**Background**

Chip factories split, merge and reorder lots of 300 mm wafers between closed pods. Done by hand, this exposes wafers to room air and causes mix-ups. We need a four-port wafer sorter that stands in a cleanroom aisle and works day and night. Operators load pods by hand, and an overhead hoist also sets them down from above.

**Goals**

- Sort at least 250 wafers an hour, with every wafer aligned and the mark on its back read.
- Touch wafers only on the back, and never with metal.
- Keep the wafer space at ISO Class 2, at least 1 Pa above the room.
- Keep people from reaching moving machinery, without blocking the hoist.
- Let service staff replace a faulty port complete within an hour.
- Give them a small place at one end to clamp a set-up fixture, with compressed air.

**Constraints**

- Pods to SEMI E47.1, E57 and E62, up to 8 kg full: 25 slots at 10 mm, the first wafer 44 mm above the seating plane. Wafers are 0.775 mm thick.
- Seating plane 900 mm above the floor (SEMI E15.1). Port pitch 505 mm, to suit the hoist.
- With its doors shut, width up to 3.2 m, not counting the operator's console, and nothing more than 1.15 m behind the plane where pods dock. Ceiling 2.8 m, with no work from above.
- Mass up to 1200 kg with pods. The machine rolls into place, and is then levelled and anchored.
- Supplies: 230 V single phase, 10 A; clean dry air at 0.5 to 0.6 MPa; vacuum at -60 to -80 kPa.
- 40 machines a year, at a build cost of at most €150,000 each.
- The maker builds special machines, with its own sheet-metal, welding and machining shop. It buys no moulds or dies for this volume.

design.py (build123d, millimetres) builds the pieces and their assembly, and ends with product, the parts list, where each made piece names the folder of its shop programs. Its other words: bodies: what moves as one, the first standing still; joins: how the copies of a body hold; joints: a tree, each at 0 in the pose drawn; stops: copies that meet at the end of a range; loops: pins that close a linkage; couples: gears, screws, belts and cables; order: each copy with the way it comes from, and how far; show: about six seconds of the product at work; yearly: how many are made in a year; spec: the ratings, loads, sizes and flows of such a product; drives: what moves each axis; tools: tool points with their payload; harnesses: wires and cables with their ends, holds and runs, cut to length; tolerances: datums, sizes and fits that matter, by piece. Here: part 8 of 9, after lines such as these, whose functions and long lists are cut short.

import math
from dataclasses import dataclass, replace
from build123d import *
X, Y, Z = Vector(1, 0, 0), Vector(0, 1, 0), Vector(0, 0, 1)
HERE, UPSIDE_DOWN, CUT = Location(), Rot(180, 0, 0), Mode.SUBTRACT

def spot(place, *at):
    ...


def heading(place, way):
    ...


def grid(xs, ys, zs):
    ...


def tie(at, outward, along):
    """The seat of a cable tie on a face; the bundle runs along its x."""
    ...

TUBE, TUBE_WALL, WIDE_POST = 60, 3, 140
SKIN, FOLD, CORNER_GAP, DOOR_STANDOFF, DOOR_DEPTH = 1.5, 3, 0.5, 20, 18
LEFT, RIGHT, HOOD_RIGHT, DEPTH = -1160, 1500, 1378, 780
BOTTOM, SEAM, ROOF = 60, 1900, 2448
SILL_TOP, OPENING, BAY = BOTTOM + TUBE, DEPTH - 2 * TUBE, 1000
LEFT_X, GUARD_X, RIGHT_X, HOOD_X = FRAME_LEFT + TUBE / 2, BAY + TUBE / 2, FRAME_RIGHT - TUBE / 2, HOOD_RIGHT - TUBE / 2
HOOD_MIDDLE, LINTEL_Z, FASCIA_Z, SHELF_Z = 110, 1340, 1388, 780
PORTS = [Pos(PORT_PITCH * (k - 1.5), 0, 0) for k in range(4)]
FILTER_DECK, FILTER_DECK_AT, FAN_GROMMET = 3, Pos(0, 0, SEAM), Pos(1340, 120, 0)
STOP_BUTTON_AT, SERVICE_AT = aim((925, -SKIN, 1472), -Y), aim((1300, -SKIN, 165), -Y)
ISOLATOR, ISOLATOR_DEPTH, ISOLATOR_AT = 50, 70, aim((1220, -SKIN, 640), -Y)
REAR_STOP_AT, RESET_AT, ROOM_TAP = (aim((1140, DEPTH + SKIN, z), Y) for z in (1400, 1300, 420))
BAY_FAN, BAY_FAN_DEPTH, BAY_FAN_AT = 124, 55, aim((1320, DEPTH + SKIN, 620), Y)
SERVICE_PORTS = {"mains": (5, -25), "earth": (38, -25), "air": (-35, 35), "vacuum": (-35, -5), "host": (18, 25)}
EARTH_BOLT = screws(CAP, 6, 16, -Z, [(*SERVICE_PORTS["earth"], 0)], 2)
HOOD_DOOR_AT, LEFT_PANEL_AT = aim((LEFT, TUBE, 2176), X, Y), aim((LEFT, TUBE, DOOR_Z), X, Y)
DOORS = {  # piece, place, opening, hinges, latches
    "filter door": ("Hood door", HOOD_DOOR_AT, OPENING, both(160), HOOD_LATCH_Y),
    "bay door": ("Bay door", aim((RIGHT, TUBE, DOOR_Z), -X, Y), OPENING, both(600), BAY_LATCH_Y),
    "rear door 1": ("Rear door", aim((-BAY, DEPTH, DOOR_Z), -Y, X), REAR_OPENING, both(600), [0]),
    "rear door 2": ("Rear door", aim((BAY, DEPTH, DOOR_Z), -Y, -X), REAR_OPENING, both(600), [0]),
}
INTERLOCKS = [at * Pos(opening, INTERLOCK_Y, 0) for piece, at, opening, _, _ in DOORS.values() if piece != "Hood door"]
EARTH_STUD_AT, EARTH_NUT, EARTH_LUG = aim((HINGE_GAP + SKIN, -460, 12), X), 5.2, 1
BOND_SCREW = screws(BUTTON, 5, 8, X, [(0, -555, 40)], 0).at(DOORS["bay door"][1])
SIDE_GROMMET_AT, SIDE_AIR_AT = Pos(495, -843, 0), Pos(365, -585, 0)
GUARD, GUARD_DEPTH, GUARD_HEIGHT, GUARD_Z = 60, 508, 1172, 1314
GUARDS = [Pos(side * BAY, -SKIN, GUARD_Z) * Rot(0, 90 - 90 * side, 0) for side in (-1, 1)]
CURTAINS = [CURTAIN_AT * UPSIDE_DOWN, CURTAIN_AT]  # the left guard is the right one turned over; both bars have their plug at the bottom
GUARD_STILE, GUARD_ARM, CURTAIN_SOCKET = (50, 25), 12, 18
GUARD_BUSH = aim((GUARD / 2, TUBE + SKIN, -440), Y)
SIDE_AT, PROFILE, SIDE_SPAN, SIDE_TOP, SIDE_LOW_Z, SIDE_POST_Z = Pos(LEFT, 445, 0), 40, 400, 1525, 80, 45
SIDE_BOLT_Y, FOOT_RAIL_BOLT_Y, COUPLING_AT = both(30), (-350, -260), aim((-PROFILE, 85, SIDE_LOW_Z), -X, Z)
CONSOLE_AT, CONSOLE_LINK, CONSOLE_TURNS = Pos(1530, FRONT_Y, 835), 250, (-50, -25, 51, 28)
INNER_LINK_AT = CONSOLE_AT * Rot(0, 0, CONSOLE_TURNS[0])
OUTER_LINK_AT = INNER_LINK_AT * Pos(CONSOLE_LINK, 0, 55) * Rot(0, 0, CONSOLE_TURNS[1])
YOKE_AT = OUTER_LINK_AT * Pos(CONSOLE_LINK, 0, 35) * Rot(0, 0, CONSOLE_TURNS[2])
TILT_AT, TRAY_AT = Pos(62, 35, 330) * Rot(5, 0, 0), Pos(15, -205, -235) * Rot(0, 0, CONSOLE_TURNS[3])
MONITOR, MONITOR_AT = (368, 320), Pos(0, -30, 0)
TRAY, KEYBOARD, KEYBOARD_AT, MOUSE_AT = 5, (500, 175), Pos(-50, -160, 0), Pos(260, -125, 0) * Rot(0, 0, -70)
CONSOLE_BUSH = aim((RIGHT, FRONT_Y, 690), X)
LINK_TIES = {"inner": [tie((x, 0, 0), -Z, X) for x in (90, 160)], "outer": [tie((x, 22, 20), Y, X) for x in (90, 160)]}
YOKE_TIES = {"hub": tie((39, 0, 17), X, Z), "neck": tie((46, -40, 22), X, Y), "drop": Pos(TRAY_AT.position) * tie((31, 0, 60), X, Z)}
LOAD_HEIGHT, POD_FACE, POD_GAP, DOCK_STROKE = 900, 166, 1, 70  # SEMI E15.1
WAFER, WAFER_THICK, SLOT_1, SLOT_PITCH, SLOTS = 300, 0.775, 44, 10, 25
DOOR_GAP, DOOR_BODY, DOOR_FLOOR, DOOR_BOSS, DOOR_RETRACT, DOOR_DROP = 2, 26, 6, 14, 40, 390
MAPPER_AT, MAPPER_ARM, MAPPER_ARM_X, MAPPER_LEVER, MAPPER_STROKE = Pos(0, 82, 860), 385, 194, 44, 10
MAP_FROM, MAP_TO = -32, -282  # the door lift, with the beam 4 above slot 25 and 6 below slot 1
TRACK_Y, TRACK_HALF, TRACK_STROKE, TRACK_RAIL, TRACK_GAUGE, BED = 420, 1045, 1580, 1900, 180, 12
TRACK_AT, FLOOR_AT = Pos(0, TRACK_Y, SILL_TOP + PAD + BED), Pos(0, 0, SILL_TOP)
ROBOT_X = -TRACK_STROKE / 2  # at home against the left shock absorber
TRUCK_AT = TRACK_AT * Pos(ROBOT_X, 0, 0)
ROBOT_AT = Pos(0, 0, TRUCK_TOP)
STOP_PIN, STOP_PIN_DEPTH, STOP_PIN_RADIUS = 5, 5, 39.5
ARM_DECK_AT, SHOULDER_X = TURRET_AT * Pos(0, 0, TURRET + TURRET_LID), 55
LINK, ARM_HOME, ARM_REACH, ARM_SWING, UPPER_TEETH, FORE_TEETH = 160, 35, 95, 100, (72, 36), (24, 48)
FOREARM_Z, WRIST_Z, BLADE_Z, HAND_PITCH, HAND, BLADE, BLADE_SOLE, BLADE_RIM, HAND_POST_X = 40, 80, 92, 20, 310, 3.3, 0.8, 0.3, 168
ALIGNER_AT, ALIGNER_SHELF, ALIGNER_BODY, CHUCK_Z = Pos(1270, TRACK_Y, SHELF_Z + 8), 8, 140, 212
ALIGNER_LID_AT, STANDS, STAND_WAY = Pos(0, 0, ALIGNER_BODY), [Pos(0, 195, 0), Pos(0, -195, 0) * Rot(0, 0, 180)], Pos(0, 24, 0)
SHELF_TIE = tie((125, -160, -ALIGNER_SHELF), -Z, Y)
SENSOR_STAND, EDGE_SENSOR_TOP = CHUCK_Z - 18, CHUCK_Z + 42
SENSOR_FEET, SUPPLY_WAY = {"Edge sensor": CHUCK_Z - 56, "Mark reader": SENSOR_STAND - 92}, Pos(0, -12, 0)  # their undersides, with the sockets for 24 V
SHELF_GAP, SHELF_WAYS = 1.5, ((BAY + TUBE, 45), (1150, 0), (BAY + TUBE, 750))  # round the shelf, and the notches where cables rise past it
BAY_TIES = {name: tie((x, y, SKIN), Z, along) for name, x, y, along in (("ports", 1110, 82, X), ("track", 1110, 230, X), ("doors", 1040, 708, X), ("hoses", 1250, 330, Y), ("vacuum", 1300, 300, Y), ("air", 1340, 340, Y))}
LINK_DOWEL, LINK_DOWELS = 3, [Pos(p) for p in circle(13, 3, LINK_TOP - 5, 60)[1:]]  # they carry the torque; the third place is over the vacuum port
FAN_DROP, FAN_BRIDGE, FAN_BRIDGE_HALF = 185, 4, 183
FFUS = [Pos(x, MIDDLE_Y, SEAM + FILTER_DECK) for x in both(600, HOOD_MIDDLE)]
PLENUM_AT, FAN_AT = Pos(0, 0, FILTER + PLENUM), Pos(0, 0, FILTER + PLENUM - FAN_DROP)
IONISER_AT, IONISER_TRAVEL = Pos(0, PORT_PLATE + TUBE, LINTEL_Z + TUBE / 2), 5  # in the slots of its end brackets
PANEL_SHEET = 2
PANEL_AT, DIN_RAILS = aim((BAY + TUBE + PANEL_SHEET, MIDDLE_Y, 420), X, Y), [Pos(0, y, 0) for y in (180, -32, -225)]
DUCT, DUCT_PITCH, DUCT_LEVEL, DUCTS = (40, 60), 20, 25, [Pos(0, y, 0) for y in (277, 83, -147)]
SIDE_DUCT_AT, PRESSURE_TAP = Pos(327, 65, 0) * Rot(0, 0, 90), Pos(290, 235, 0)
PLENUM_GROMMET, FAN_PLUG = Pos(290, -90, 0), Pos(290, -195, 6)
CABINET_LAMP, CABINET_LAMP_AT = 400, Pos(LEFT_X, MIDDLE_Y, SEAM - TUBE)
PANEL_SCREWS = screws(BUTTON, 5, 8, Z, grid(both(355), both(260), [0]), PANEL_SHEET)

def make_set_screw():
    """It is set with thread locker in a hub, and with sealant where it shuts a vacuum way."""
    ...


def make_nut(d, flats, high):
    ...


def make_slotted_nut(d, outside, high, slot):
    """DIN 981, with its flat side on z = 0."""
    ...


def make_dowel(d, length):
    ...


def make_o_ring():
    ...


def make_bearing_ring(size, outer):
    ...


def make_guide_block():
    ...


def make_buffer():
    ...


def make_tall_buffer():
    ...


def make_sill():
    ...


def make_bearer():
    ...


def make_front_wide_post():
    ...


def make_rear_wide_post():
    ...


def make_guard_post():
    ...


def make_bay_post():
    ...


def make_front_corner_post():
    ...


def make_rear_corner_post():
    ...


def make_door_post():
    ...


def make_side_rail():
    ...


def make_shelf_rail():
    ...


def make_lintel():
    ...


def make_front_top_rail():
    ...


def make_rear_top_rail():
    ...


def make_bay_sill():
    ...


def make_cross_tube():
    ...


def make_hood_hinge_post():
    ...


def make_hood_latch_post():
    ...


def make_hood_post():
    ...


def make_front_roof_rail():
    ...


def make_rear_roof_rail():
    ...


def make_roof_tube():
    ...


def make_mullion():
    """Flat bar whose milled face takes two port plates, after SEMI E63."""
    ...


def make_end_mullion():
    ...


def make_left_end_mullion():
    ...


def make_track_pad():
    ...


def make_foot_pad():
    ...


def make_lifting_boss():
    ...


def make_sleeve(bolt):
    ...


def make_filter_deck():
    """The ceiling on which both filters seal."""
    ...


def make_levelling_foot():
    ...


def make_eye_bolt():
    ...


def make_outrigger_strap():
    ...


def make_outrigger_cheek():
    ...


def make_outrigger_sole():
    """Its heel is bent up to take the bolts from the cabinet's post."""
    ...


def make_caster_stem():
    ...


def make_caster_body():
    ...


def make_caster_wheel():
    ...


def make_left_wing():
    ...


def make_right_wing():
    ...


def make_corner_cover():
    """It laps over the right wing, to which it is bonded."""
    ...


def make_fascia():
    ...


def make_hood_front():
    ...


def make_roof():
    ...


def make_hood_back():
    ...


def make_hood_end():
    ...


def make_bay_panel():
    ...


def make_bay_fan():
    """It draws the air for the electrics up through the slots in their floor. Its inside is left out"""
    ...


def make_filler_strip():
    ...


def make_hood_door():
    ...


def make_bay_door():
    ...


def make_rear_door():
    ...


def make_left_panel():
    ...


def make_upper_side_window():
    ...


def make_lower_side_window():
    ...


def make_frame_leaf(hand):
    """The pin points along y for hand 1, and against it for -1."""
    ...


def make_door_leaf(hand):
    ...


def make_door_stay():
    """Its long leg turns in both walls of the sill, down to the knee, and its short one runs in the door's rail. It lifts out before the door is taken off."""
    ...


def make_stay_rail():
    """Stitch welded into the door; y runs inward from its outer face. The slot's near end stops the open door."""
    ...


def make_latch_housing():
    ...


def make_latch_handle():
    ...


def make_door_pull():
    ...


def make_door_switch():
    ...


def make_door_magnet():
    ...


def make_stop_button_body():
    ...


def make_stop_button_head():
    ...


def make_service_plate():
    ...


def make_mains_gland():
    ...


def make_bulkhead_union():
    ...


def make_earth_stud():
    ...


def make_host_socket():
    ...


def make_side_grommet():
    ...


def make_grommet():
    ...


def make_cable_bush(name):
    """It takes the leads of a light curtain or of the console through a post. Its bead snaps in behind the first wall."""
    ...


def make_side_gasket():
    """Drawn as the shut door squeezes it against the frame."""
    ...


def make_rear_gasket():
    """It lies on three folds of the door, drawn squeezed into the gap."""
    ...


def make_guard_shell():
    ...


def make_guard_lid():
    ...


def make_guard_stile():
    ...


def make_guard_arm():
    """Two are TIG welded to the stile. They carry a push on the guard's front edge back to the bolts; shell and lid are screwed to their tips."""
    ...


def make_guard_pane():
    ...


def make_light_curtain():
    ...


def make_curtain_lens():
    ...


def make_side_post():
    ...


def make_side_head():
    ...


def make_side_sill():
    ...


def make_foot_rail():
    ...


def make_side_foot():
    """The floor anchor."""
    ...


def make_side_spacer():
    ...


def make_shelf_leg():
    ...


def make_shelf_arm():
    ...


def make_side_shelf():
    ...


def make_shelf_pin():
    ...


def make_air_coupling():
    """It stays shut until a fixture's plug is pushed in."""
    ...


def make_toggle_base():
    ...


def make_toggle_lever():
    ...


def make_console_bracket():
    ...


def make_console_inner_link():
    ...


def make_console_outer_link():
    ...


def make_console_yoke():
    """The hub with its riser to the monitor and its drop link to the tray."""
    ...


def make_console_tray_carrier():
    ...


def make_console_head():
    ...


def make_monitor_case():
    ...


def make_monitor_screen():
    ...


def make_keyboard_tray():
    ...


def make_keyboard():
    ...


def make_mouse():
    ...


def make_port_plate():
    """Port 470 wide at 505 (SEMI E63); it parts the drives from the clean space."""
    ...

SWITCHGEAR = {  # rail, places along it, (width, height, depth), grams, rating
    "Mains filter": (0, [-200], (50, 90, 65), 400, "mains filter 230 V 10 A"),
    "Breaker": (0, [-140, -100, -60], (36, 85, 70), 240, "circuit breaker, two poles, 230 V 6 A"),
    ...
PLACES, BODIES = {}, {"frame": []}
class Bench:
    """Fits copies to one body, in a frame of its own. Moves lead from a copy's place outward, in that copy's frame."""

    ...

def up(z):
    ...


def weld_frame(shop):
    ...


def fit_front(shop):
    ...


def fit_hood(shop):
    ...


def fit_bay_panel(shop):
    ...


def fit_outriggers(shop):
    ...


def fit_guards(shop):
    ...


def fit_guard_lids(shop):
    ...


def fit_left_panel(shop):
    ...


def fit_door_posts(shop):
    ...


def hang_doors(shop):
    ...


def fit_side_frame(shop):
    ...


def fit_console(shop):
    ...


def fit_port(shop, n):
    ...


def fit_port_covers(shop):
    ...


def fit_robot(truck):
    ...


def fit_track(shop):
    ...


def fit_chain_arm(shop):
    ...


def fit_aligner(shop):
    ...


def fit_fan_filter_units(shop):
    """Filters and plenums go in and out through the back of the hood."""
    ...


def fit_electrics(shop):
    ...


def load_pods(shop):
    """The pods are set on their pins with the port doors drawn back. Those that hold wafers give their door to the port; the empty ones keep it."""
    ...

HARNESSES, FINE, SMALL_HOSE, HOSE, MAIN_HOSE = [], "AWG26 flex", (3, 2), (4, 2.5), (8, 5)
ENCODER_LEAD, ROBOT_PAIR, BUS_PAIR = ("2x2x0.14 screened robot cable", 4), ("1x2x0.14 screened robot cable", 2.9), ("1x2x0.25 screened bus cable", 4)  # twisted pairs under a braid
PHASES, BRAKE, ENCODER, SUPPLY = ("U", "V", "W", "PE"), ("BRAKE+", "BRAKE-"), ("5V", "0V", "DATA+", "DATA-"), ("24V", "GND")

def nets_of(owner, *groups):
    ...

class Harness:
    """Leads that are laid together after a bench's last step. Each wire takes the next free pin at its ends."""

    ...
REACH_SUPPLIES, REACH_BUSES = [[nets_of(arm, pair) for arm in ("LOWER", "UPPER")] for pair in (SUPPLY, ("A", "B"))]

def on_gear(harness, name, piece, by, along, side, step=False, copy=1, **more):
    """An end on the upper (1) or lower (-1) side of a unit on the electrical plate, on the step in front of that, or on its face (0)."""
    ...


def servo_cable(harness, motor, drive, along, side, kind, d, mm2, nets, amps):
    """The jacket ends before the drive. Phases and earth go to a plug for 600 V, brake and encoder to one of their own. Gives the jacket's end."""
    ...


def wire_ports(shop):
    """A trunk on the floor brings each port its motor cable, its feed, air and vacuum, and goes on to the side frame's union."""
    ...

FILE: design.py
def wire_aligner(shop):
    """Up from the bay through the shelf."""
    loom = Harness(shop, "aligner")
    loom.end("motor", "Aligner motor-1", "lead", ALIGNER_AT * ALIGNER_LID_AT, (0, -12, -110), -Z)
    loom.end("chuck", "Aligner motor-1", "fitting", ALIGNER_AT * ALIGNER_LID_AT, (0, 0, -110), -Z)
    drive = servo_cable(loom, "motor", "Robot drive", 50, 1, "4x0.25+2x2x0.14 hybrid servo cable 600 V, pairs screened", 6.5, 0.25, nets_of("CHUCK", PHASES, ENCODER), 0.6)
    on_gear(loom, "valve", "Vacuum valves", "fitting", -20, 0)
    loom.clip("face", "Robot drive-1", PANEL_AT * DIN_RAILS[1] * tie((60, 30, 150), Z, Y), 4)
    loom.fork("shelf", spot(ALIGNER_AT, 0, -10, -90), Z)
    loom.run(drive, 245, "shelf", 125, "motor")
    loom.run("valve", 285, (1205, 450, 250), "face", 300, "shelf", 125, "chuck")
    loom.hose("valve", "chuck", HOSE)
    for piece, stand, along, height in (("Edge sensor", STANDS[0], 40, EDGE_SENSOR_TOP), ("Mark reader", STANDS[1], -50, SENSOR_STAND)):
        lead, at = Harness(shop, piece.lower()), ALIGNER_AT * stand
        lead.end("sensor", f"{piece}-1", "M8 4", at, (0, -12, height), Z, exit=Y)
        on_gear(lead, "computer", "Computer", "RJ45", along, 1, True, keyed="label")
        lead.tie("stand", f"Sensor stand-{1 + (along < 0)}", at * tie((0, 12, height - 148), Y, Z), 4.5)
        lead.run("sensor", 198, "stand")
        if along > 0:
            lead.run("stand", 464, spot(at * STAND_WAY, 0, 0, -20), "computer")
        else:
            lead.clip("under", "Aligner shelf-1", ALIGNER_AT * tie((50, 0, -ALIGNER_SHELF), -Z, Y), 4.5)
            lead.run("stand", 326, spot(at * STAND_WAY, 0, 0, -15), (1285, 270, 735), "under", 440, (1240, 530, 690), "computer")
        lead.cable("computer", "sensor", "Cat6 slim", 4.5)

    feed = Harness(shop, "sensor supply")
    on_gear(feed, "terminals", "Terminal strip", "spring", 112, 0, pitch=5.2)
    feed.clip("face", "Robot drive-1", PANEL_AT * DIN_RAILS[1] * tie((-8, 0, 150), Z, Y), 6)
    feed.fork("shelf", (1240, 362, 620), Z)
    feed.run("terminals", (1215, 362, 195), "face", "shelf")
    for piece, stand in zip(("Edge sensor", "Mark reader"), STANDS):
        way = ALIGNER_AT * stand * SUPPLY_WAY
        feed.end(piece.lower(), f"{piece}-1", "M8 3", way, (0, 0, SENSOR_FEET[piece]), -Z, keyed="length")
        side = math.copysign(1, way.position.Y - TRACK_Y)
        under = feed.clip(f"under {piece.lower()}", "Aligner shelf-1", tie((1225, way.position.Y - 70 * side, SHELF_Z), -Z, Y), 4)
        feed.run("shelf", (1240, 362, 670), (1225, 362 + 15 * side, 765), under, (1235, way.position.Y - 20 * side, 750), spot(way, 0, 0, -40), piece.lower())
        feed.cable("terminals", piece.lower(), "2x0.25 cable", 3.8, SUPPLY, 0.25)


def wire_services(shop):
    """Mains, earth, air, vacuum and the host's link, from the service plate."""
    ports = {name: SERVICE_AT * Pos(*at, 2) for name, at in SERVICE_PORTS.items()}
    cord = Harness(shop, "mains cord")
    cord.end("supply", None, "open", ports["mains"], (0, -105, -40), Z)
    cord.end("isolator", "Isolator-1", "screw", ISOLATOR_AT, (12, -20, -45), -Y, row=Z, pitch=10)
    cord.hold("gland", ports["mains"] * tie((0, 0, 10), X, Z), 0, by="Mains gland-1")
    cord.clip("wing", "Right wing-1", tie((1262, 0, 400), Y, Z), 9)
    cord.run("supply", 230, spot(ports["mains"], 0, -52, 70), "gland", 325, (1298, 60, 165), (1285, 45, 260), "wing", 226, "isolator")
    cord.cable("supply", "isolator", "3x1.5 cable", 9, (*LINE, "PE"), 7)
    feed = Harness(shop, "switched mains")
    feed.end("isolator", "Isolator-1", "screw", ISOLATOR_AT, (-12, -20, -45), -Y, row=Z, pitch=10)
    feed.clip("wing", "Right wing-1", tie((1208, 0, 400), Y, Z), 9)
    feed.run("isolator", 224, "wing", 310, (1200, 70, 215), on_gear(feed, "terminals", "Terminal strip", "spring", -145, 0, pitch=5.2))
    feed.cable("isolator", "terminals", "3x1.5 cable", 9, (*nets_of("SWITCHED", LINE), "PE"), 7)
    earth = Harness(shop, "earth lead")
    earth.end("stud", "Earth nut-1", "ring M6", ports["earth"], (0, 0, EARTH_NUT + EARTH_LUG / 2), -Y, row=Z)
    earth.end("floor", None, "open", ports["earth"], (125, -135, 45), -X)
    earth.run("stud", 200, spot(ports["earth"], 50, -62, 28), "floor")
    earth.wire("stud", "floor", ["PE"], "6 mm2")
    bond = Harness(shop, "plate bond")
    bond.end("bolt", "Service plate-1", "ring M6", SERVICE_AT * EARTH_BOLT.seats[0], (0, 0, 0), -Y, row=Z)
    bond.run("bolt", 312, (1290, 110, 215), on_gear(bond, "bar", "Terminal strip", "spring", -88, 0))
    bond.wire("bar", "bolt", ["PE"], "2.5 mm2")
    air, vacuum, host = [Harness(shop, name) for name in ("air inlet", "vacuum inlet", "host link")]
    for k, (hose, name, piece) in enumerate(((air, "air", "Air regulator"), (vacuum, "vacuum", "Vacuum valves")), 1):
        hose.end("union", f"Bulkhead union-{k}", "fitting", ports[name], (0, 0, -18), -Z)
        hose.tie("floor", "Floor-1", FLOOR_AT * BAY_TIES[name], MAIN_HOSE[0])
        hose.hose("union", on_gear(hose, "unit", piece, "fitting", 15, 0), MAIN_HOSE)
    air.run("union", 360, "floor", 435, (1290, 580, 175), "unit")
    vacuum.run("union", 300, "floor", 330, (1250, 465, 178), "unit")
    host.end("socket", "Host socket-1", "RJ45", ports["host"], (0, 0, -22), -Z)
    host.clip("post", "Front corner post-1", tie((RIGHT_X - TUBE / 2, 45, 380), -X, Z), 5.5)
    host.run("socket", 275, (1360, 100, 230), "post", 740, (1380, 200, 500), (1300, 560, 430), on_gear(host, "computer", "Computer", "RJ45", 20, 0, keyed="label"))
    host.cable("socket", "computer", "Cat6", 5.5)


def bond_bay_door(shop):
    """The door covers live terminals, so a lead takes the earth past its painted hinges."""
    bond, place = Harness(shop, "door bond"), DOORS["bay door"][1]
    bond.end("frame", "Front corner post-1", "ring M5", BOND_SCREW.seats[0], (0, 0, 0), X, row=Z)
    bond.end("door", "Earth stud-1", "ring M6", place, EARTH_STUD_AT.position, -Y, row=X)
    bond.run("frame", 108, "door")
    bond.wire("frame", "door", ["PE"], "2.5 mm2 flex")


def wire_side_frame(shop):
    """Air for a fixture on the shelf."""
    hose = Harness(shop, "side hose")
    hose.end("union", "Bulkhead union-3", "fitting", LEFT_PANEL_AT * SIDE_AIR_AT, (0, 0, -12), -Z)
    hose.end("coupling", "Air coupling-1", "fitting", SIDE_AT * COUPLING_AT, (12, 0, 8), X)
    hose.run("union", 345, spot(SIDE_AT, -52, 0, 325), spot(SIDE_AT, -54, 50, 215), "coupling")
    hose.hose("union", "coupling", MAIN_HOSE)


LINE, CONTACTS, TORQUE_OFF = ("L", "N"), ("TEST1", "IN1", "TEST2", "IN2"), ("STO1", "STO2")
TERMINALS = {  # unit, copy, side, and the place along it, at a slot of the duct
    "mains": ("Terminal strip", 1, 1, -140), "fans": ("Terminal strip", 1, 1, -120), "earth bar": ("Terminal strip", 1, 1, -80), "safe": ("Terminal strip", 1, 1, 0),
    "arm fuses": ("Terminal strip", 1, 1, 20), "fuses": ("Terminal strip", 1, 1, 80), "24 V": ("Terminal strip", 1, 1, 140),
    "filter in": ("Mains filter", 1, -1, 0), "filter out": ("Mains filter", 1, 1, 0),
    **{f"{unit.lower()} {k} {way}": (unit, k, side, along) for unit, copies, along in (("Breaker", (1, 2, 3), 0), ("Contactor", (1, 2), -10)) for k in copies for way, side in (("in", 1), ("out", -1))},
    "coil 1": ("Contactor", 1, -1, 10), "coil 2": ("Contactor", 2, -1, 10), "safety in": ("Safety controller", 1, 1, -20), "safety out": ("Safety controller", 1, -1, 20), "safe feeds": ("Safety controller", 1, 1, 20),
    "supply in": ("Power supply", 1, -1, 0), "supply out": ("Power supply", 1, 1, 0), "pressure": ("Pressure sensor", 1, -1, 0),
    "port mains": ("Port drive", 1, 1, 20), "port logic": ("Port drive", 1, -1, 40), "robot mains": ("Robot drive", 1, 1, -80), "robot logic": ("Robot drive", 1, -1, 60),
    "computer": ("Computer", 1, -1, -40), "computer signals": ("Computer", 1, -1, 40), "vacuum valves": ("Vacuum valves", 1, 1, 0), "dump valve": ("Air regulator", 1, 1, 0),
}

MAINS_WIRES = [  # 1.5 mm2
    ("mains", "filter in", nets_of("SWITCHED", LINE)),
    *[(a, f"breaker {k} in", nets_of("FILTERED", LINE)) for k, a in enumerate(("filter out", "breaker 1 in", "breaker 2 in"), 1)],
    ("breaker 1 out", "fans", nets_of("FANS", LINE)), ("breaker 2 out", "supply in", nets_of("SUPPLY", LINE)),
    ("breaker 3 out", "contactor 1 in", nets_of("MOTORS", LINE)), ("contactor 1 out", "contactor 2 in", nets_of("BETWEEN", LINE)),
    *[("contactor 2 out", drive, nets_of("DRIVES", LINE)) for drive in ("robot mains", "port mains")],
    *[("earth bar", load, ["PE"]) for load in ("filter out", "supply in", "robot mains", "port mains")],
]
SUPPLY_WIRES = [("supply out", "24 V", ("UNFUSED_24V", "GND"))]  # 4 mm2
BRANCH_WIRES = [  # 1 mm2, each behind a fuse terminal of 6.3 A
    ("fuses", "computer", SUPPLY), ("fuses", "robot logic", SUPPLY), ("fuses", "safety in", ["RELAY_24V"]), ("safe feeds", "safe", ["RELAYED_24V"]),
]
CONTROL_WIRES = [  # 0.5 mm2, each load behind a fuse terminal of 4 A at most
    *[("fuses", load, SUPPLY) for load in ("safety in", "pressure", "port logic", "vacuum valves")],
    ("safety out", "coil 1", ("K1", "GND", "MIRROR_OUT")), ("coil 1", "coil 2", ("GND", "MIRROR")), ("safety out", "coil 2", ("K2", "MIRROR_IN")),
    ("safety out", "robot logic", TORQUE_OFF), ("robot logic", "port logic", TORQUE_OFF), ("safe feeds", "dump valve", ("DUMP", "GND")),  # one pair of outputs halts robot and ports
    ("arm fuses", "robot logic", [plus for plus, _ in REACH_SUPPLIES]),  # the relayed 24 V feeds three fuse terminals: 2.5 A slow for each arm, and 1 A for the ports' valves
    ("computer signals", "pressure", ["PRESSURE"]), ("computer signals", "safety in", ("HALT", "READY")),
    ("computer signals", "vacuum valves", [f"{hand}_{net}" for hand in ("LOWER", "UPPER", "CHUCK") for net in ("GRIP", "HELD")]),
]


def wire_panel(shop):
    """Single wires in the ducts, which they leave at the slot nearest to each terminal."""
    loom, stops = Harness(shop, "panel"), [{} for _ in DUCTS]
    for name, (piece, copy, side, along) in TERMINALS.items():
        rail, places, *_ = SWITCHGEAR[piece]
        on_gear(loom, name, piece, "spring" if piece == "Terminal strip" else "ferrule", along, side, copy=copy, pitch=5)
        stops[rail + (side < 0)].setdefault(places[copy - 1] + along, []).append(name)
    ends = [spot(PANEL_AT * duct, SIDE_DUCT_AT.position.X, 0, DUCT_LEVEL) for duct in DUCTS]
    hub = loom.fork("hub", ends[1] + Z * 30, Z)
    for k, (duct, stop) in enumerate(zip(DUCTS, stops)):
        at, behind, way, laid = PANEL_AT * duct, hub, [ends[k]], {"in": "Side duct-1"}
        for x in sorted(stop, reverse=True):
            if x > min(stop):
                fork = loom.fork(f"duct {k + 1} at {x}", spot(at, x + DUCT_PITCH * 0.7, 0, DUCT_LEVEL), Y)
                loom.run(behind, *way, fork, **laid)
                behind, way, laid = fork, [], {"in": f"Duct-{k + 1}"}
            for name in stop[x]:
                loom.run(behind, spot(at, x, 0, DUCT_LEVEL), name)
    for wires, size, amps in ((MAINS_WIRES, "1.5 mm2", 7), (SUPPLY_WIRES, "4 mm2", 15), (BRANCH_WIRES, "1 mm2", 4.6), (CONTROL_WIRES, "0.5 mm2", 1.6)):
        for start, end, nets in wires:
            loom.wire(start, end, nets, size, amps)
    for k, (a, b) in enumerate(((("Computer", -50), ("Robot drive", 95)), (("Robot drive", -95), ("Port drive", 30))), 1):
        patch = Harness(shop, f"drive bus {k}")
        start, end = [on_gear(patch, piece.lower(), piece, "RJ45", along, 0, keyed="length") for piece, along in (a, b)]
        patch.run(start, 135, end)
        patch.cable(start, end, "Cat6", 5.5)
    bus = Harness(shop, "field bus")
    start, end = on_gear(bus, "computer", "Computer", "pluggable 3.81 3", -55, -1, True), on_gear(bus, "terminals", "Terminal strip", "spring", 130, 0, pitch=5.2)
    bus.run(start, 260, end)
    bus.cable(start, end, *BUS_PAIR, ("A", "B", "SCREEN"))
    bond, tube = Harness(shop, "frame bond"), Harness(shop, "pressure tube")
    bond.end("frame", "Electrical plate-1", "ring M5", PANEL_AT * PANEL_SCREWS.seats[0], (0, 0, 0), Y, row=Z)
    bond.run("frame", spot(PANEL_AT, -355, -175, 6), spot(PANEL_AT, -292, -175, DUCT_LEVEL), on_gear(bond, "bar", "Terminal strip", "spring", -152, 1))
    bond.wire("bar", "frame", ["PE"], "2.5 mm2")
    tube.end("chamber", "Electrical plate-1", "fitting", PANEL_AT * PRESSURE_TAP, (0, 0, 0), Z)
    tube.run("chamber", 105, on_gear(tube, "sensor", "Pressure sensor", "fitting", 0, 0))
    tube.hose("chamber", "sensor", HOSE)
    tube = Harness(shop, "reference tube")
    tube.end("room", "Bay panel-1", "fitting", ROOM_TAP, (0, 0, -SKIN), -Z)
    tube.run("room", 320, (1160, 690, 450), (1175, 645, 550), on_gear(tube, "sensor", "Pressure sensor", "fitting", -14, 0))
    tube.hose("room", "sensor", HOSE)


def wire_doors(shop):
    """Under the shelf to the bay door's switch, and along the floor to those of the rear doors."""
    loom, shelf, rear = Harness(shop, "door switches"), "Aligner shelf-1", DEPTH - TUBE
    on_gear(loom, "safety", "Safety controller", "pluggable 3.81 12", 12, 0, row=Y)
    for k, place in enumerate(INTERLOCKS, 1):
        down = heading(place.inverse(), Z if k == 1 else -Z)
        loom.end(f"switch {k}", f"Door switch-{k}", "M8 4", place, Vector(-7, 0, 38) + down * 44, down, keyed="length")
        loom.cable("safety", f"switch {k}", "4x0.25 cable", 4.5, nets_of(f"DOOR{k}", CONTACTS))
    under = loom.clip("under", shelf, tie((1215, 600, SHELF_Z), -Z, Y), 10)
    corner = loom.clip("corner", "Shelf rail-2", tie((RIGHT_X, 640, SHELF_Z - TUBE), -Z, Y), 5)
    plate = loom.clips("plate", "Electrical plate-1", grid([BAY + TUBE + PANEL_SHEET], [756], (600, 290)), X, Z, 9)
    floor = loom.tie("floor", "Floor-1", FLOOR_AT * BAY_TIES["doors"], 9)
    sill = loom.clips("sill", "Sill-2", grid(range(900, 100, -250), [rear + 12], [SILL_TOP]), Z, X, 9)
    left = loom.clips("left", "Door post-1", grid([-TUBE / 2], [rear + 11], range(300, 1201, 300)), -X, Z, 5)
    right = loom.clip("right", "Door post-1", tie((TUBE / 2, rear + 11, 330), X, Z), 5)
    loom.run("safety", (1215, 522, 600), (1215, 540, 770), under, (1215, 750, 770), (1110, 756, 740), (1067, 756, 660), *plate, (1068, 756, 240), (1120, 730, 150), (1100, 708, 127), floor, (990, 708, 130), *sill)
    loom.run(sill[-1], (60, rear - 6, 130), (-34, rear - 6, 130), *left, "switch 2")
    loom.run(sill[-1], (34, rear + 12, 125), right, "switch 3")
    loom.run(under, (1230, 630, 775), (1390, 590, 710), (RIGHT_X, 600, 716), corner, (1462, 713, 700), "switch 1")


def wire_front(shop):
    """Up the guard post to the curtains, the ioniser, the stop button and the lamp."""
    loom, side = Harness(shop, "front riser"), BAY + TUBE
    on_gear(loom, "safety", "Safety controller", "pluggable 3.81 10", -12, 0, row=Y, fitted_in_place=True)
    on_gear(loom, "terminals", "Terminal strip", "spring", -26, 0, pitch=5.2)
    loom.end("stop", "Stop button body-1", "screw", STOP_BUTTON_AT, (0, 0, -45), -Z, pitch=4)
    loom.end("ioniser", "Ioniser-1", "M8 3", IONISER_AT, (900, 20, 0), X, keyed="length")
    loom.end("lamp", "Cabinet lamp-1", "M8 3", CABINET_LAMP_AT, (0, -CABINET_LAMP / 2, -10), -Y, keyed="length")
    low = loom.clips("plate", "Electrical plate-1", grid([side + PANEL_SHEET], [52], (330, 620)), X, Z, 9)
    under = loom.clip("under", "Aligner shelf-1", tie((1150, 300, SHELF_Z), -Z, Y), 10)
    post = [loom.clip(f"post {k}", "Guard post-1", tie((side, 45, z), X, Z), d) for k, (z, d) in enumerate(((900, 12), (1100, 11), (1290, 11), (1410, 10), (1700, 9)), 1)]
    rail = loom.clips("rail", "Front top rail-1", grid(range(900, -901, -300), [45], [SEAM - TUBE]), -Z, X, 9)
    loom.run("terminals", (1190, 224, 195), (1140, 60, 255), (1068, 52, 290), *low, *post, (side + 5, 68, 1750), (BAY - 10, 68, 1780), *rail)
    loom.run("safety", (1215, 498, 600), (1205, 470, 740), (1150, 400, 774), under, (1150, 110, 745), (1075, 45, 735), post[0])
    loom.run(post[2], (side + 4, 92, 1370), "ioniser")
    loom.run(post[3], (side + 4, 80, 1472), (925, 85, 1472), "stop")
    loom.run(rail[-1], (-990, 72, 1834), (LEFT_X, 80, 1830), "lamp")
    for k, (place, start, way, nets) in enumerate(zip(GUARDS, (rail[-1], post[0]), ((-975, 100, 1790), (side + 8, 115, 935)), ((), ("OSSD1", "OSSD2"))), 1):
        bar, shell, down = place * CURTAINS[k - 1], f"Guard shell-{k}", heading(place.inverse(), -Z).Z
        loom.end(f"curtain {k}", f"Light curtain-{k}", "M8 4", bar, (CURTAIN_SOCKET, 0, -535), X, row=Z, exit=heading(bar.inverse(), Y), keyed="length")
        inside = loom.clips(f"guard {k}", shell, [spot(place, GUARD - SKIN, y, 535 * down) for y in (-130, -330)], heading(place, -X), Y, 5)
        drop = loom.clips(f"guard {k} drop", shell, [spot(place, GUARD - SKIN, -70, z * down) for z in (-380, -90, 200, 498)[0 if down > 0 else -1 :]], heading(place, -X), Z, 5)
        loom.run(start, way, spot(place * GUARD_BUSH, 0, 0, 35), spot(place * GUARD_BUSH, 0, 0, -110), *drop, spot(place, 56, -70, 535 * down), *inside, f"curtain {k}")
        loom.cable("safety", f"curtain {k}", "4x0.25 cable", 4.5, (*SUPPLY, *nets), 0.2)
    loom.cable("safety", "stop", "4x0.25 cable", 4.5, nets_of("STOP", CONTACTS))
    for load in ("ioniser", "lamp"):
        loom.cable("terminals", load, "2x0.34 cable", 4.5, SUPPLY, 0.4)


def wire_back(shop):
    """To the bay panel: the service side's stop button and reset, and the fan."""
    loom, side = Harness(shop, "rear buttons"), BAY + TUBE
    on_gear(loom, "safety", "Safety controller", "pluggable 3.81 6", 34, 0, row=Y, fitted_in_place=True)
    loom.end("stop", "Stop button body-2", "screw", REAR_STOP_AT, (0, 0, -45), -Z, pitch=4)
    loom.end("reset", "Reset button-1", "JST PH 2", RESET_AT, (0, 0, -22), -Z)
    under = loom.clip("under", "Aligner shelf-1", tie((1185, 640, SHELF_Z), -Z, Y), 7)
    post = loom.clips("post", "Bay post-1", grid([side], [SHELF_WAYS[2][1]], (830, 1030, 1230)), X, Z, 7)
    loom.run("safety", (1230, 544, 600), (1230, 560, 700), (1185, 580, 772), under, (1170, 730, 755), (side + 6, 748, 745), *post)
    loom.run(post[-1], (side + 6, 735, 1330), spot(REAR_STOP_AT, -50, 0, -100), spot(REAR_STOP_AT, 0, 0, -100), "stop")
    loom.run(post[-1], (side + 10, 725, 1285), spot(RESET_AT, 0, 0, -70), "reset")
    loom.cable("safety", "stop", "4x0.25 cable", 4.5, nets_of("REAR_STOP", CONTACTS))
    loom.cable("safety", "reset", "2x0.25 cable", 3.8, nets_of("RESET", CONTACTS[:2]))

    fan = Harness(shop, "bay fan")
    fan.end("fan", "Bay fan-1", "spring", BAY_FAN_AT, (0, BAY_FAN / 2, -40), Y, pitch=5)
    on_gear(fan, "terminals", "Terminal strip", "spring", 148, 0, pitch=5.2)
    floor = fan.clips("floor", "Floor-1", grid([1415], (430, 660), [SILL_TOP + SKIN]), Z, Y, 4)
    wall = fan.clips("wall", "Bay panel-1", grid([BAY_FAN_AT.position.X], [DEPTH], (220, 440)), -Y, Z, 4)
    fan.run("terminals", (1190, 398, 195), (1415, 385, 135), *floor, (1415, 715, 128), (1320, 776, 160), *wall, "fan")
    fan.cable("terminals", "fan", "2x0.25 cable", 3.8, SUPPLY, 0.2)


def fan_cables(harness, mains, bus, end):
    harness.cable(mains, end, "3x0.75 cable", 5.7, [*nets_of("FANS", LINE), "PE"], 0.8)
    harness.cable(bus, end, *BUS_PAIR, ("A", "B", "SCREEN"))


def wire_plenum(plenum, n):
    """The fan's leads end in a plug on top, so that the plenum comes off for a new filter."""
    lead, (x, y, _) = Harness(plenum.on(PLENUM_AT), f"fan {n} lead"), PLENUM_GROMMET.position
    lead.end("motor", f"Fan motor-{n}", "spring", up(-FAN_DROP) * Rot(0, 0, -35), (55, 0, 18), X, pitch=4)
    lead.end("plug", f"Plenum-{n}", "Mini-Fit 2x3", FAN_PLUG, (0, 0, 0), Y, mates=f"fans.fan {n}", fitted_in_place=True)
    lead.clip("leg", f"Fan bridge-{n}", tie((FAN_BRIDGE_HALF + FAN_BRIDGE, -45, -100), X, Z), 10)
    lead.run("motor", (130, -72, 18 - FAN_DROP), (196, -72, 18 - FAN_DROP), (193, -45, -125), "leg", (193, -45, -60), (x, y, -45), (x, y, 38), "plug")
    fan_cables(lead, "motor", "motor", "plug")


def wire_fans(shop):
    """Mains and the speed link go up behind the right wing, through the filter deck and along the roof rail, clear of the plenums."""
    loom, top = Harness(shop, "fans"), ROOF - TUBE
    on_gear(loom, "terminals", "Terminal strip", "spring", -118, 0, pitch=5.2)
    on_gear(loom, "bus", "Terminal strip", "spring", -55, 0, pitch=5.2)
    wing = loom.clips("wing", "Right wing-1", grid([1150], [0], range(350, 1700, 270)), Y, Z, 12)
    corner = loom.clip("corner", "Right wing-1", tie((FAN_GROMMET.position.X, 0, 1700), Y, Z), 12)
    rail = loom.clip("rail", "Front top rail-1", tie((FAN_GROMMET.position.X, 45, SEAM - TUBE), -Z, Y), 12)
    post = loom.clips("post", "Hood post-1", grid([FAN_GROMMET.position.X], [TUBE], (2080, 2270)), Y, Z, 12)
    over = loom.clips("over", "Front roof rail-1", grid((1220, 1080, 780, 480, 180, -120), [45], [top]), -Z, X, 12)
    loom.run("bus", (1165, 195, 195), (1150, 40, 240), (1150, 7, 290), wing[0])
    loom.run("terminals", (1175, 132, 195), (1160, 40, 215), (1150, 7, 270), *wing, corner, (1340, 7, 1834), rail, (1340, 120, 1834), (1340, 120, 1960), *post, (1335, 72, top - 25), *over)
    for k, (place, start) in enumerate(zip(FFUS, (over[-1], over[1])), 1):
        plug = place * PLENUM_AT * FAN_PLUG
        loom.end(f"fan {k}", f"Plenum-{k}", "Mini-Fit 2x3", plug, (0, 0, 0), -Y, mates=f"fan {k} lead.plug", keyed="length")
        loom.run(start, (plug.position.X, 50, top - 8), spot(plug, 0, -85, 0), f"fan {k}")
        fan_cables(loom, "terminals", "bus", f"fan {k}")


def wire_console(shop):
    """One cable brings the monitor its power and signal; the keyboard hangs on its hub, and the mouse on the keyboard's."""
    monitor, tray, wall = YOKE_AT * TILT_AT * MONITOR_AT, YOKE_AT * TRAY_AT, 45 - MONITOR[1] / 2
    lead, keys, mouse = [Harness(shop, name) for name in ("monitor lead", "keyboard lead", "mouse lead")]
    on_gear(lead, "computer", "Computer", "USB-C", -10, 0)
    lead.end("monitor", "Monitor case-1", "USB-C", monitor, (25, -8, wall), -Z)
    lead.tie("shelf", "Aligner shelf-1", ALIGNER_AT * SHELF_TIE, 5)
    links = [lead.tie(f"{name} {k}", f"Console {name} link-1", at * seat, 5) for name, at in (("inner", INNER_LINK_AT), ("outer", OUTER_LINK_AT)) for k, seat in enumerate(LINK_TIES[name], 1)]
    lead.tie("yoke", "Console yoke-1", YOKE_AT * YOKE_TIES["hub"], 5)
    lead.run("computer", 605, (1330, 480, 640), "shelf", 610, (1370, 70, 700), spot(CONSOLE_BUSH, 0, 0, -80), spot(CONSOLE_BUSH, 0, 0, 10), spot(CONSOLE_AT, 25, -15, -70), links[0])
    lead.run(*links[:2], 265, spot(OUTER_LINK_AT, 10, 50, -60), *links[2:], 175, spot(YOKE_AT, 20, 55, -45), "yoke", 220, "monitor")
    lead.cable("computer", "monitor", "USB cable", 5, amps=1.2)
    keys.end("keyboard", "Keyboard-1", "lead", tray * KEYBOARD_AT, (140, KEYBOARD[1] / 2, 9), Y)
    keys.end("hub", "Monitor case-1", "USB-A", monitor, (0, -8, wall), -Z)
    for name in ("drop", "neck"):
        keys.tie(name, "Console yoke-1", YOKE_AT * YOKE_TIES[name], 4)
    keys.run("keyboard", 150, "drop", spot(YOKE_AT, 48, -200, -140), spot(YOKE_AT, 48, -70, 20), "neck", 210, "hub")
    keys.cable("keyboard", "hub", "USB cable", 4)
    mouse.end("mouse", "Mouse-1", "lead", tray * MOUSE_AT, (-58, 0, 6), -X)
    mouse.end("hub", "Keyboard-1", "USB-A", tray * KEYBOARD_AT, (220, KEYBOARD[1] / 2, 8), Y)
    mouse.run("mouse", 300, spot(tray, 215, 60, 10), "hub")
    mouse.cable("mouse", "hub", "USB cable", 3)


# ---------------------------------------------------------------- The whole machine
SHOP = Bench()
weld_frame(SHOP)
(LOWER_HAND, LOWER_BLADE), _ = fit_robot(fit_track(SHOP))
fit_chain_arm(SHOP)
CHUCK_TOP, CHUCK = fit_aligner(SHOP)
SHOP.on(LOWER_HAND.at, LOWER_HAND.body).put("Wafer", Pos(0, -HAND, BLADE), Z * 5, -Y * 320, rests=LOWER_BLADE)
SHOP.on(CHUCK_TOP.at, CHUCK_TOP.body).put("Wafer", HERE, Z * 5, -X * 350, rests=CHUCK)
fit_electrics(SHOP)
fit_fan_filter_units(SHOP)
for number in range(1, len(PORTS) + 1):
    fit_port(SHOP, number)
for stage in (
    wire_ports, fit_port_covers, fit_front, wire_services, wire_fans, fit_outriggers, fit_guards, wire_front, fit_guard_lids, fit_console, wire_console,
    fit_door_posts, wire_doors, fit_hood, fit_left_panel, fit_side_frame, wire_side_frame, hang_doors, bond_bay_door, fit_bay_panel, wire_back, load_pods,
):
    stage(SHOP)


def lift_to(z, hand=0):
    """The robot's lift that brings the top of the lower (0) or upper (1) blade to a height."""
    return z - ARM_DECK_AT.position.Z - (TRUCK_AT * ROBOT_AT).position.Z - BLADE_Z - BLADE - HAND_PITCH * hand


REACH = HAND + 2 * LINK * math.sin(math.radians(ARM_REACH - ARM_HOME))
AT_ALIGNER, AT_PORT_2 = round(ALIGNER_AT.position.X - REACH - ROBOT_X), PORTS[1].position.X - ROBOT_X
CHUCK_LEVEL, SLOT_LEVEL, PICK = ALIGNER_AT.position.Z + CHUCK_Z, LOAD_HEIGHT + SLOT_1 + 19 * SLOT_PITCH, 3
SHOW = [
    ({"clamp 1": 90, "clamp 2": 90, "latch 1": 28, "latch 2": 28, "dock 4": -DOCK_STROKE}, 0.5),
    ({"door 1": DOOR_RETRACT, "door 2": DOOR_RETRACT, "dock 3": -DOCK_STROKE}, 0.4),
    ({"door lift 1": MAP_FROM, "door lift 2": MAP_FROM}, 0.2),
    ({"mapper 1": MAPPER_STROKE, "mapper 2": MAPPER_STROKE}, 0.2),
    ({"door lift 1": MAP_TO, "door lift 2": MAP_TO, "aligner": 360}, 0.5),
    ({"mapper 1": 0, "mapper 2": 0}, 0.2),
    ({"door lift 1": -DOOR_DROP, "door lift 2": -DOOR_DROP, "track": AT_ALIGNER, "robot lift": lift_to(CHUCK_LEVEL - PICK, 1)}, 1),
    ({"turn": 90}, 0.4),
    ({"upper reach": ARM_REACH}, 0.4),
    ({"robot lift": lift_to(CHUCK_LEVEL, 1)}, 0.1),
    ({"upper reach": 0}, 0.4),
    ({"turn": 0}, 0.4),
    ({"track": AT_PORT_2, "robot lift": lift_to(SLOT_LEVEL + PICK)}, 0.8),
    ({"lower reach": ARM_REACH}, 0.5),
    ({"robot lift": lift_to(SLOT_LEVEL)}, 0.2),
]

if __name__ == "__main__":
    assembly = Compound(children=[
        *[at * piece for piece in [make_set_screw()] for at in PLACES["Set screw"]],  # Set screw
        *[at * piece for piece in [make_nut(6, 10, EARTH_NUT)] for at in PLACES["Earth nut"]],  # Earth nut
        *[at * piece for piece in [make_slotted_nut(10, 18, 4, 3)] for at in PLACES["Post nut"]],  # Post nut
        *[at * piece for piece in [make_slotted_nut(35, 52, 8, 5)] for at in PLACES["Shaft nut"]],  # Shaft nut
        *[at * piece for piece in [make_dowel(LINK_DOWEL, 10)] for at in PLACES["Dowel"]],  # Dowel
        *[at * piece for piece in [make_dowel(STOP_PIN, 12)] for at in PLACES["Stop pin"]],  # Stop pin
        *[at * piece for piece in [make_o_ring()] for at in PLACES["O-ring"]],  # O-ring
        *[at * piece for piece in [make_bearing_ring("608", outer=False)] for at in PLACES["Bearing 608 inner"]],  # Bearing 608 inner
        *[at * piece for piece in [make_bearing_ring("608", outer=True)] for at in PLACES["Bearing 608 outer"]],  # Bearing 608 outer
        *[at * piece for piece in [make_bearing_ring("6000", outer=False)] for at in PLACES["Bearing 6000 inner"]],  # Bearing 6000 inner
        *[at * piece for piece in [make_bearing_ring("6000", outer=True)] for at in PLACES["Bearing 6000 outer"]],  # Bearing 6000 outer
        *[at * piece for piece in [make_bearing_ring("6008", outer=False)] for at in PLACES["Bearing 6008 inner"]],  # Bearing 6008 inner
        *[at * piece for piece in [make_bearing_ring("6008", outer=True)] for at in PLACES["Bearing 6008 outer"]],  # Bearing 6008 outer
        *[at * piece for piece in [make_bearing_ring("6802", outer=False)] for at in PLACES["Bearing 6802 inner"]],  # Bearing 6802 inner
        *[at * piece for piece in [make_bearing_ring("6802", outer=True)] for at in PLACES["Bearing 6802 outer"]],  # Bearing 6802 outer
        *[at * piece for piece in [make_bearing_ring("6804", outer=False)] for at in PLACES["Bearing 6804 inner"]],  # Bearing 6804 inner
        *[at * piece for piece in [make_bearing_ring("6804", outer=True)] for at in PLACES["Bearing 6804 outer"]],  # Bearing 6804 outer
        *[at * piece for piece in [make_guide_block()] for at in PLACES["Guide block"]],  # Guide block
        *[at * piece for piece in [make_buffer()] for at in PLACES["Buffer"]],  # Buffer
        *[at * piece for piece in [make_tall_buffer()] for at in PLACES["Tall buffer"]],  # Tall buffer
        *[at * piece for piece in [make_sill()] for at in PLACES["Sill"]],  # Sill
        *[at * piece for piece in [make_bearer()] for at in PLACES["Bearer"]],  # Bearer
        *[at * piece for piece in [make_front_wide_post()] for at in PLACES["Front wide post"]],  # Front wide post
        *[at * piece for piece in [make_rear_wide_post()] for at in PLACES["Rear wide post"]],  # Rear wide post
        *[at * piece for piece in [make_guard_post()] for at in PLACES["Guard post"]],  # Guard post
        *[at * piece for piece in [make_bay_post()] for at in PLACES["Bay post"]],  # Bay post
        *[at * piece for piece in [make_front_corner_post()] for at in PLACES["Front corner post"]],  # Front corner post
        *[at * piece for piece in [make_rear_corner_post()] for at in PLACES["Rear corner post"]],  # Rear corner post
        *[at * piece for piece in [make_door_post()] for at in PLACES["Door post"]],  # Door post
        *[at * piece for piece in [make_side_rail()] for at in PLACES["Side rail"]],  # Side rail
        *[at * piece for piece in [make_shelf_rail()] for at in PLACES["Shelf rail"]],  # Shelf rail
        *[at * piece for piece in [make_lintel()] for at in PLACES["Lintel"]],  # Lintel
        *[at * piece for piece in [make_front_top_rail()] for at in PLACES["Front top rail"]],  # Front top rail
        *[at * piece for piece in [make_rear_top_rail()] for at in PLACES["Rear top rail"]],  # Rear top rail
        *[at * piece for piece in [make_bay_sill()] for at in PLACES["Bay sill"]],  # Bay sill
        *[at * piece for piece in [make_cross_tube()] for at in PLACES["Cross tube"]],  # Cross tube
        *[at * piece for piece in [make_hood_hinge_post()] for at in PLACES["Hood hinge post"]],  # Hood hinge post
        *[at * piece for piece in [make_hood_latch_post()] for at in PLACES["Hood latch post"]],  # Hood latch post
        *[at * piece for piece in [make_hood_post()] for at in PLACES["Hood post"]],  # Hood post
        *[at * piece for piece in [make_front_roof_rail()] for at in PLACES["Front roof rail"]],  # Front roof rail
        *[at * piece for piece in [make_rear_roof_rail()] for at in PLACES["Rear roof rail"]],  # Rear roof rail
        *[at * piece for piece in [make_roof_tube()] for at in PLACES["Roof tube"]],  # Roof tube
        *[at * piece for piece in [make_mullion()] for at in PLACES["Mullion"]],  # Mullion
        *[at * piece for piece in [make_end_mullion()] for at in PLACES["End mullion"]],  # End mullion
        *[at * piece for piece in [make_left_end_mullion()] for at in PLACES["Left end mullion"]],  # Left end mullion
        *[at * piece for piece in [make_track_pad()] for at in PLACES["Track pad"]],  # Track pad
        *[at * piece for piece in [make_foot_pad()] for at in PLACES["Foot pad"]],  # Foot pad
        *[at * piece for piece in [make_lifting_boss()] for at in PLACES["Lifting boss"]],  # Lifting boss
        *[at * piece for piece in [make_sleeve(8)] for at in PLACES["Small sleeve"]],  # Small sleeve
        *[at * piece for piece in [make_sleeve(12)] for at in PLACES["Large sleeve"]],  # Large sleeve
        *[at * piece for piece in [make_filter_deck()] for at in PLACES["Filter deck"]],  # Filter deck
        *[at * piece for piece in [make_levelling_foot()] for at in PLACES["Levelling foot"]],  # Levelling foot
        *[at * piece for piece in [make_eye_bolt()] for at in PLACES["Eye bolt"]],  # Eye bolt
        *[at * piece for piece in [make_outrigger_strap()] for at in PLACES["Outrigger strap"]],  # Outrigger strap
        *[at * piece for piece in [make_outrigger_cheek()] for at in PLACES["Outrigger cheek"]],  # Outrigger cheek
        *[at * piece for piece in [make_outrigger_sole()] for at in PLACES["Outrigger sole"]],  # Outrigger sole
        *[at * piece for piece in [make_caster_stem()] for at in PLACES["Caster stem"]],  # Caster stem
        *[at * piece for piece in [make_caster_body()] for at in PLACES["Caster body"]],  # Caster body
        *[at * piece for piece in [make_caster_wheel()] for at in PLACES["Caster wheel"]],  # Caster wheel
        *[at * piece for piece in [make_left_wing()] for at in PLACES["Left wing"]],  # Left wing
        *[at * piece for piece in [make_right_wing()] for at in PLACES["Right wing"]],  # Right wing
        *[at * piece for piece in [make_corner_cover()] for at in PLACES["Corner cover"]],  # Corner cover
        *[at * piece for piece in [make_fascia()] for at in PLACES["Fascia"]],  # Fascia
        *[at * piece for piece in [make_hood_front()] for at in PLACES["Hood front"]],  # Hood front
        *[at * piece for piece in [make_roof()] for at in PLACES["Roof"]],  # Roof
        *[at * piece for piece in [make_hood_back()] for at in PLACES["Hood back"]],  # Hood back
        *[at * piece for piece in [make_hood_end()] for at in PLACES["Hood end"]],  # Hood end
        *[at * piece for piece in [make_bay_panel()] for at in PLACES["Bay panel"]],  # Bay panel
        *[at * piece for piece in [make_bay_fan()] for at in PLACES["Bay fan"]],  # Bay fan
        *[at * piece for piece in [make_filler_strip()] for at in PLACES["Filler strip"]],  # Filler strip
        *[at * piece for piece in [make_hood_door()] for at in PLACES["Hood door"]],  # Hood door
        *[at * piece for piece in [make_bay_door()] for at in PLACES["Bay door"]],  # Bay door
        *[at * piece for piece in [make_rear_door()] for at in PLACES["Rear door"]],  # Rear door
        *[at * piece for piece in [make_left_panel()] for at in PLACES["Left panel"]],  # Left panel
        *[at * piece for piece in [make_upper_side_window()] for at in PLACES["Upper side window"]],  # Upper side window
        *[at * piece for piece in [make_lower_side_window()] for at in PLACES["Lower side window"]],  # Lower side window
        *[at * piece for piece in [make_frame_leaf(-1)] for at in PLACES["Left frame leaf"]],  # Left frame leaf
        *[at * piece for piece in [make_frame_leaf(1)] for at in PLACES["Right frame leaf"]],  # Right frame leaf
        *[at * piece for piece in [make_door_leaf(-1)] for at in PLACES["Left door leaf"]],  # Left door leaf
        *[at * piece for piece in [make_door_leaf(1)] for at in PLACES["Right door leaf"]],  # Right door leaf
        *[at * piece for piece in [make_latch_housing()] for at in PLACES["Latch housing"]],  # Latch housing
        *[at * piece for piece in [make_latch_handle()] for at in PLACES["Latch handle"]],  # Latch handle
        *[at * piece for piece in [make_door_stay()] for at in PLACES["Door stay"]],  # Door stay
        *[at * piece for piece in [make_stay_rail()] for at in PLACES["Stay rail"]],  # Stay rail
        *[at * piece for piece in [make_door_pull()] for at in PLACES["Door pull"]],  # Door pull
        *[at * piece for piece in [make_door_switch()] for at in PLACES["Door switch"]],  # Door switch
        *[at * piece for piece in [make_door_magnet()] for at in PLACES["Door magnet"]],  # Door magnet
        *[at * piece for piece in [make_stop_button_body()] for at in PLACES["Stop button body"]],  # Stop button body
        *[at * piece for piece in [make_stop_button_head()] for at in PLACES["Stop button head"]],  # Stop button head
        *[at * piece for piece in [make_nut(14, 19, 4)] for at in PLACES["Lock nut M14"]],  # Lock nut M14
        *[at * piece for piece in [make_nut(16, 22, 4)] for at in PLACES["Lock nut M16"]],  # Lock nut M16
        *[at * piece for piece in [make_nut(22, 27, 4)] for at in PLACES["Lock nut M22"]],  # Lock nut M22
        *[at * piece for piece in [make_nut(ISOLATOR, 58, 4)] for at in PLACES["Lock nut M50"]],  # Lock nut M50
        *[at * piece for piece in [make_service_plate()] for at in PLACES["Service plate"]],  # Service plate
        *[at * piece for piece in [make_mains_gland()] for at in PLACES["Mains gland"]],  # Mains gland
        *[at * piece for piece in [make_bulkhead_union()] for at in PLACES["Bulkhead union"]],  # Bulkhead union
        *[at * piece for piece in [make_earth_stud()] for at in PLACES["Earth stud"]],  # Earth stud
        *[at * piece for piece in [make_host_socket()] for at in PLACES["Host socket"]],  # Host socket
        *[at * piece for piece in [make_side_grommet()] for at in PLACES["Side grommet"]],  # Side grommet
        *[at * piece for piece in [make_grommet()] for at in PLACES["Grommet"]],  # Grommet
        *[at * piece for piece in [make_cable_bush("Cable bush")] for at in PLACES["Cable bush"]],  # Cable bush
        *[at * piece for piece in [make_cable_bush("Console bush")] for at in PLACES["Console bush"]],  # Console bush
        *[at * piece for piece in [make_side_gasket()] for at in PLACES["Side gasket"]],  # Side gasket
        *[at * piece for piece in [make_rear_gasket()] for at in PLACES["Rear gasket"]],  # Rear gasket
        *[at * piece for piece in [make_guard_shell()] for at in PLACES["Guard shell"]],  # Guard shell
        *[at * piece for piece in [make_guard_lid()] for at in PLACES["Guard lid"]],  # Guard lid
        *[at * piece for piece in [make_guard_stile()] for at in PLACES["Guard stile"]],  # Guard stile
        *[at * piece for piece in [make_guard_arm()] for at in PLACES["Guard arm"]],  # Guard arm
        *[at * piece for piece in [make_guard_pane()] for at in PLACES["Guard pane"]],  # Guard pane
        *[at * piece for piece in [make_light_curtain()] for at in PLACES["Light curtain"]],  # Light curtain
        *[at * piece for piece in [make_curtain_lens()] for at in PLACES["Curtain lens"]],  # Curtain lens
        *[at * piece for piece in [make_side_post()] for at in PLACES["Side post"]],  # Side post
        *[at * piece for piece in [make_side_head()] for at in PLACES["Side head"]],  # Side head
        *[at * piece for piece in [make_side_sill()] for at in PLACES["Side sill"]],  # Side sill
        *[at * piece for piece in [make_foot_rail()] for at in PLACES["Foot rail"]],  # Foot rail
        *[at * piece for piece in [make_side_foot()] for at in PLACES["Side foot"]],  # Side foot
        *[at * piece for piece in [make_side_spacer()] for at in PLACES["Side spacer"]],  # Side spacer
        *[at * piece for piece in [make_air_coupling()] for at in PLACES["Air coupling"]],  # Air coupling
        *[at * piece for piece in [make_shelf_leg()] for at in PLACES["Shelf leg"]],  # Shelf leg
        *[at * piece for piece in [make_shelf_arm()] for at in PLACES["Shelf arm"]],  # Shelf arm
        *[at * piece for piece in [make_side_shelf()] for at in PLACES["Side shelf"]],  # Side shelf
        *[at * piece for piece in [make_shelf_pin()] for at in PLACES["Shelf pin"]],  # Shelf pin
        *[at * piece for piece in [make_toggle_base()] for at in PLACES["Toggle base"]],  # Toggle base
        *[at * piece for piece in [make_toggle_lever()] for at in PLACES["Toggle lever"]],  # Toggle lever

        *[at * piece for piece in [make_console_bracket()] for at in PLACES["Console bracket"]],  # Console bracket
        *[at * piece for piece in [make_console_inner_link()] for at in PLACES["Console inner link"]],  # Console inner link
        *[at * piece for piece in [make_console_outer_link()] for at in PLACES["Console outer link"]],  # Console outer link
        *[at * piece for piece in [make_console_yoke()] for at in PLACES["Console yoke"]],  # Console yoke
        *[at * piece for piece in [make_console_tray_carrier()] for at in PLACES["Console tray carrier"]],  # Console tray carrier
        *[at * piece for piece in [make_console_head()] for at in PLACES["Console head"]],  # Console head
        *[at * piece for piece in [make_monitor_case()] for at in PLACES["Monitor case"]],  # Monitor case
        *[at * piece for piece in [make_monitor_screen()] for at in PLACES["Monitor screen"]],  # Monitor screen
        *[at * piece for piece in [make_keyboard_tray()] for at in PLACES["Keyboard tray"]],  # Keyboard tray
        *[at * piece for piece in [make_keyboard()] for at in PLACES["Keyboard"]],  # Keyboard
        *[at * piece for piece in [make_mouse()] for at in PLACES["Mouse"]],  # Mouse
        *[at * piece for piece in [make_port_plate()] for at in PLACES["Port plate"]],  # Port plate
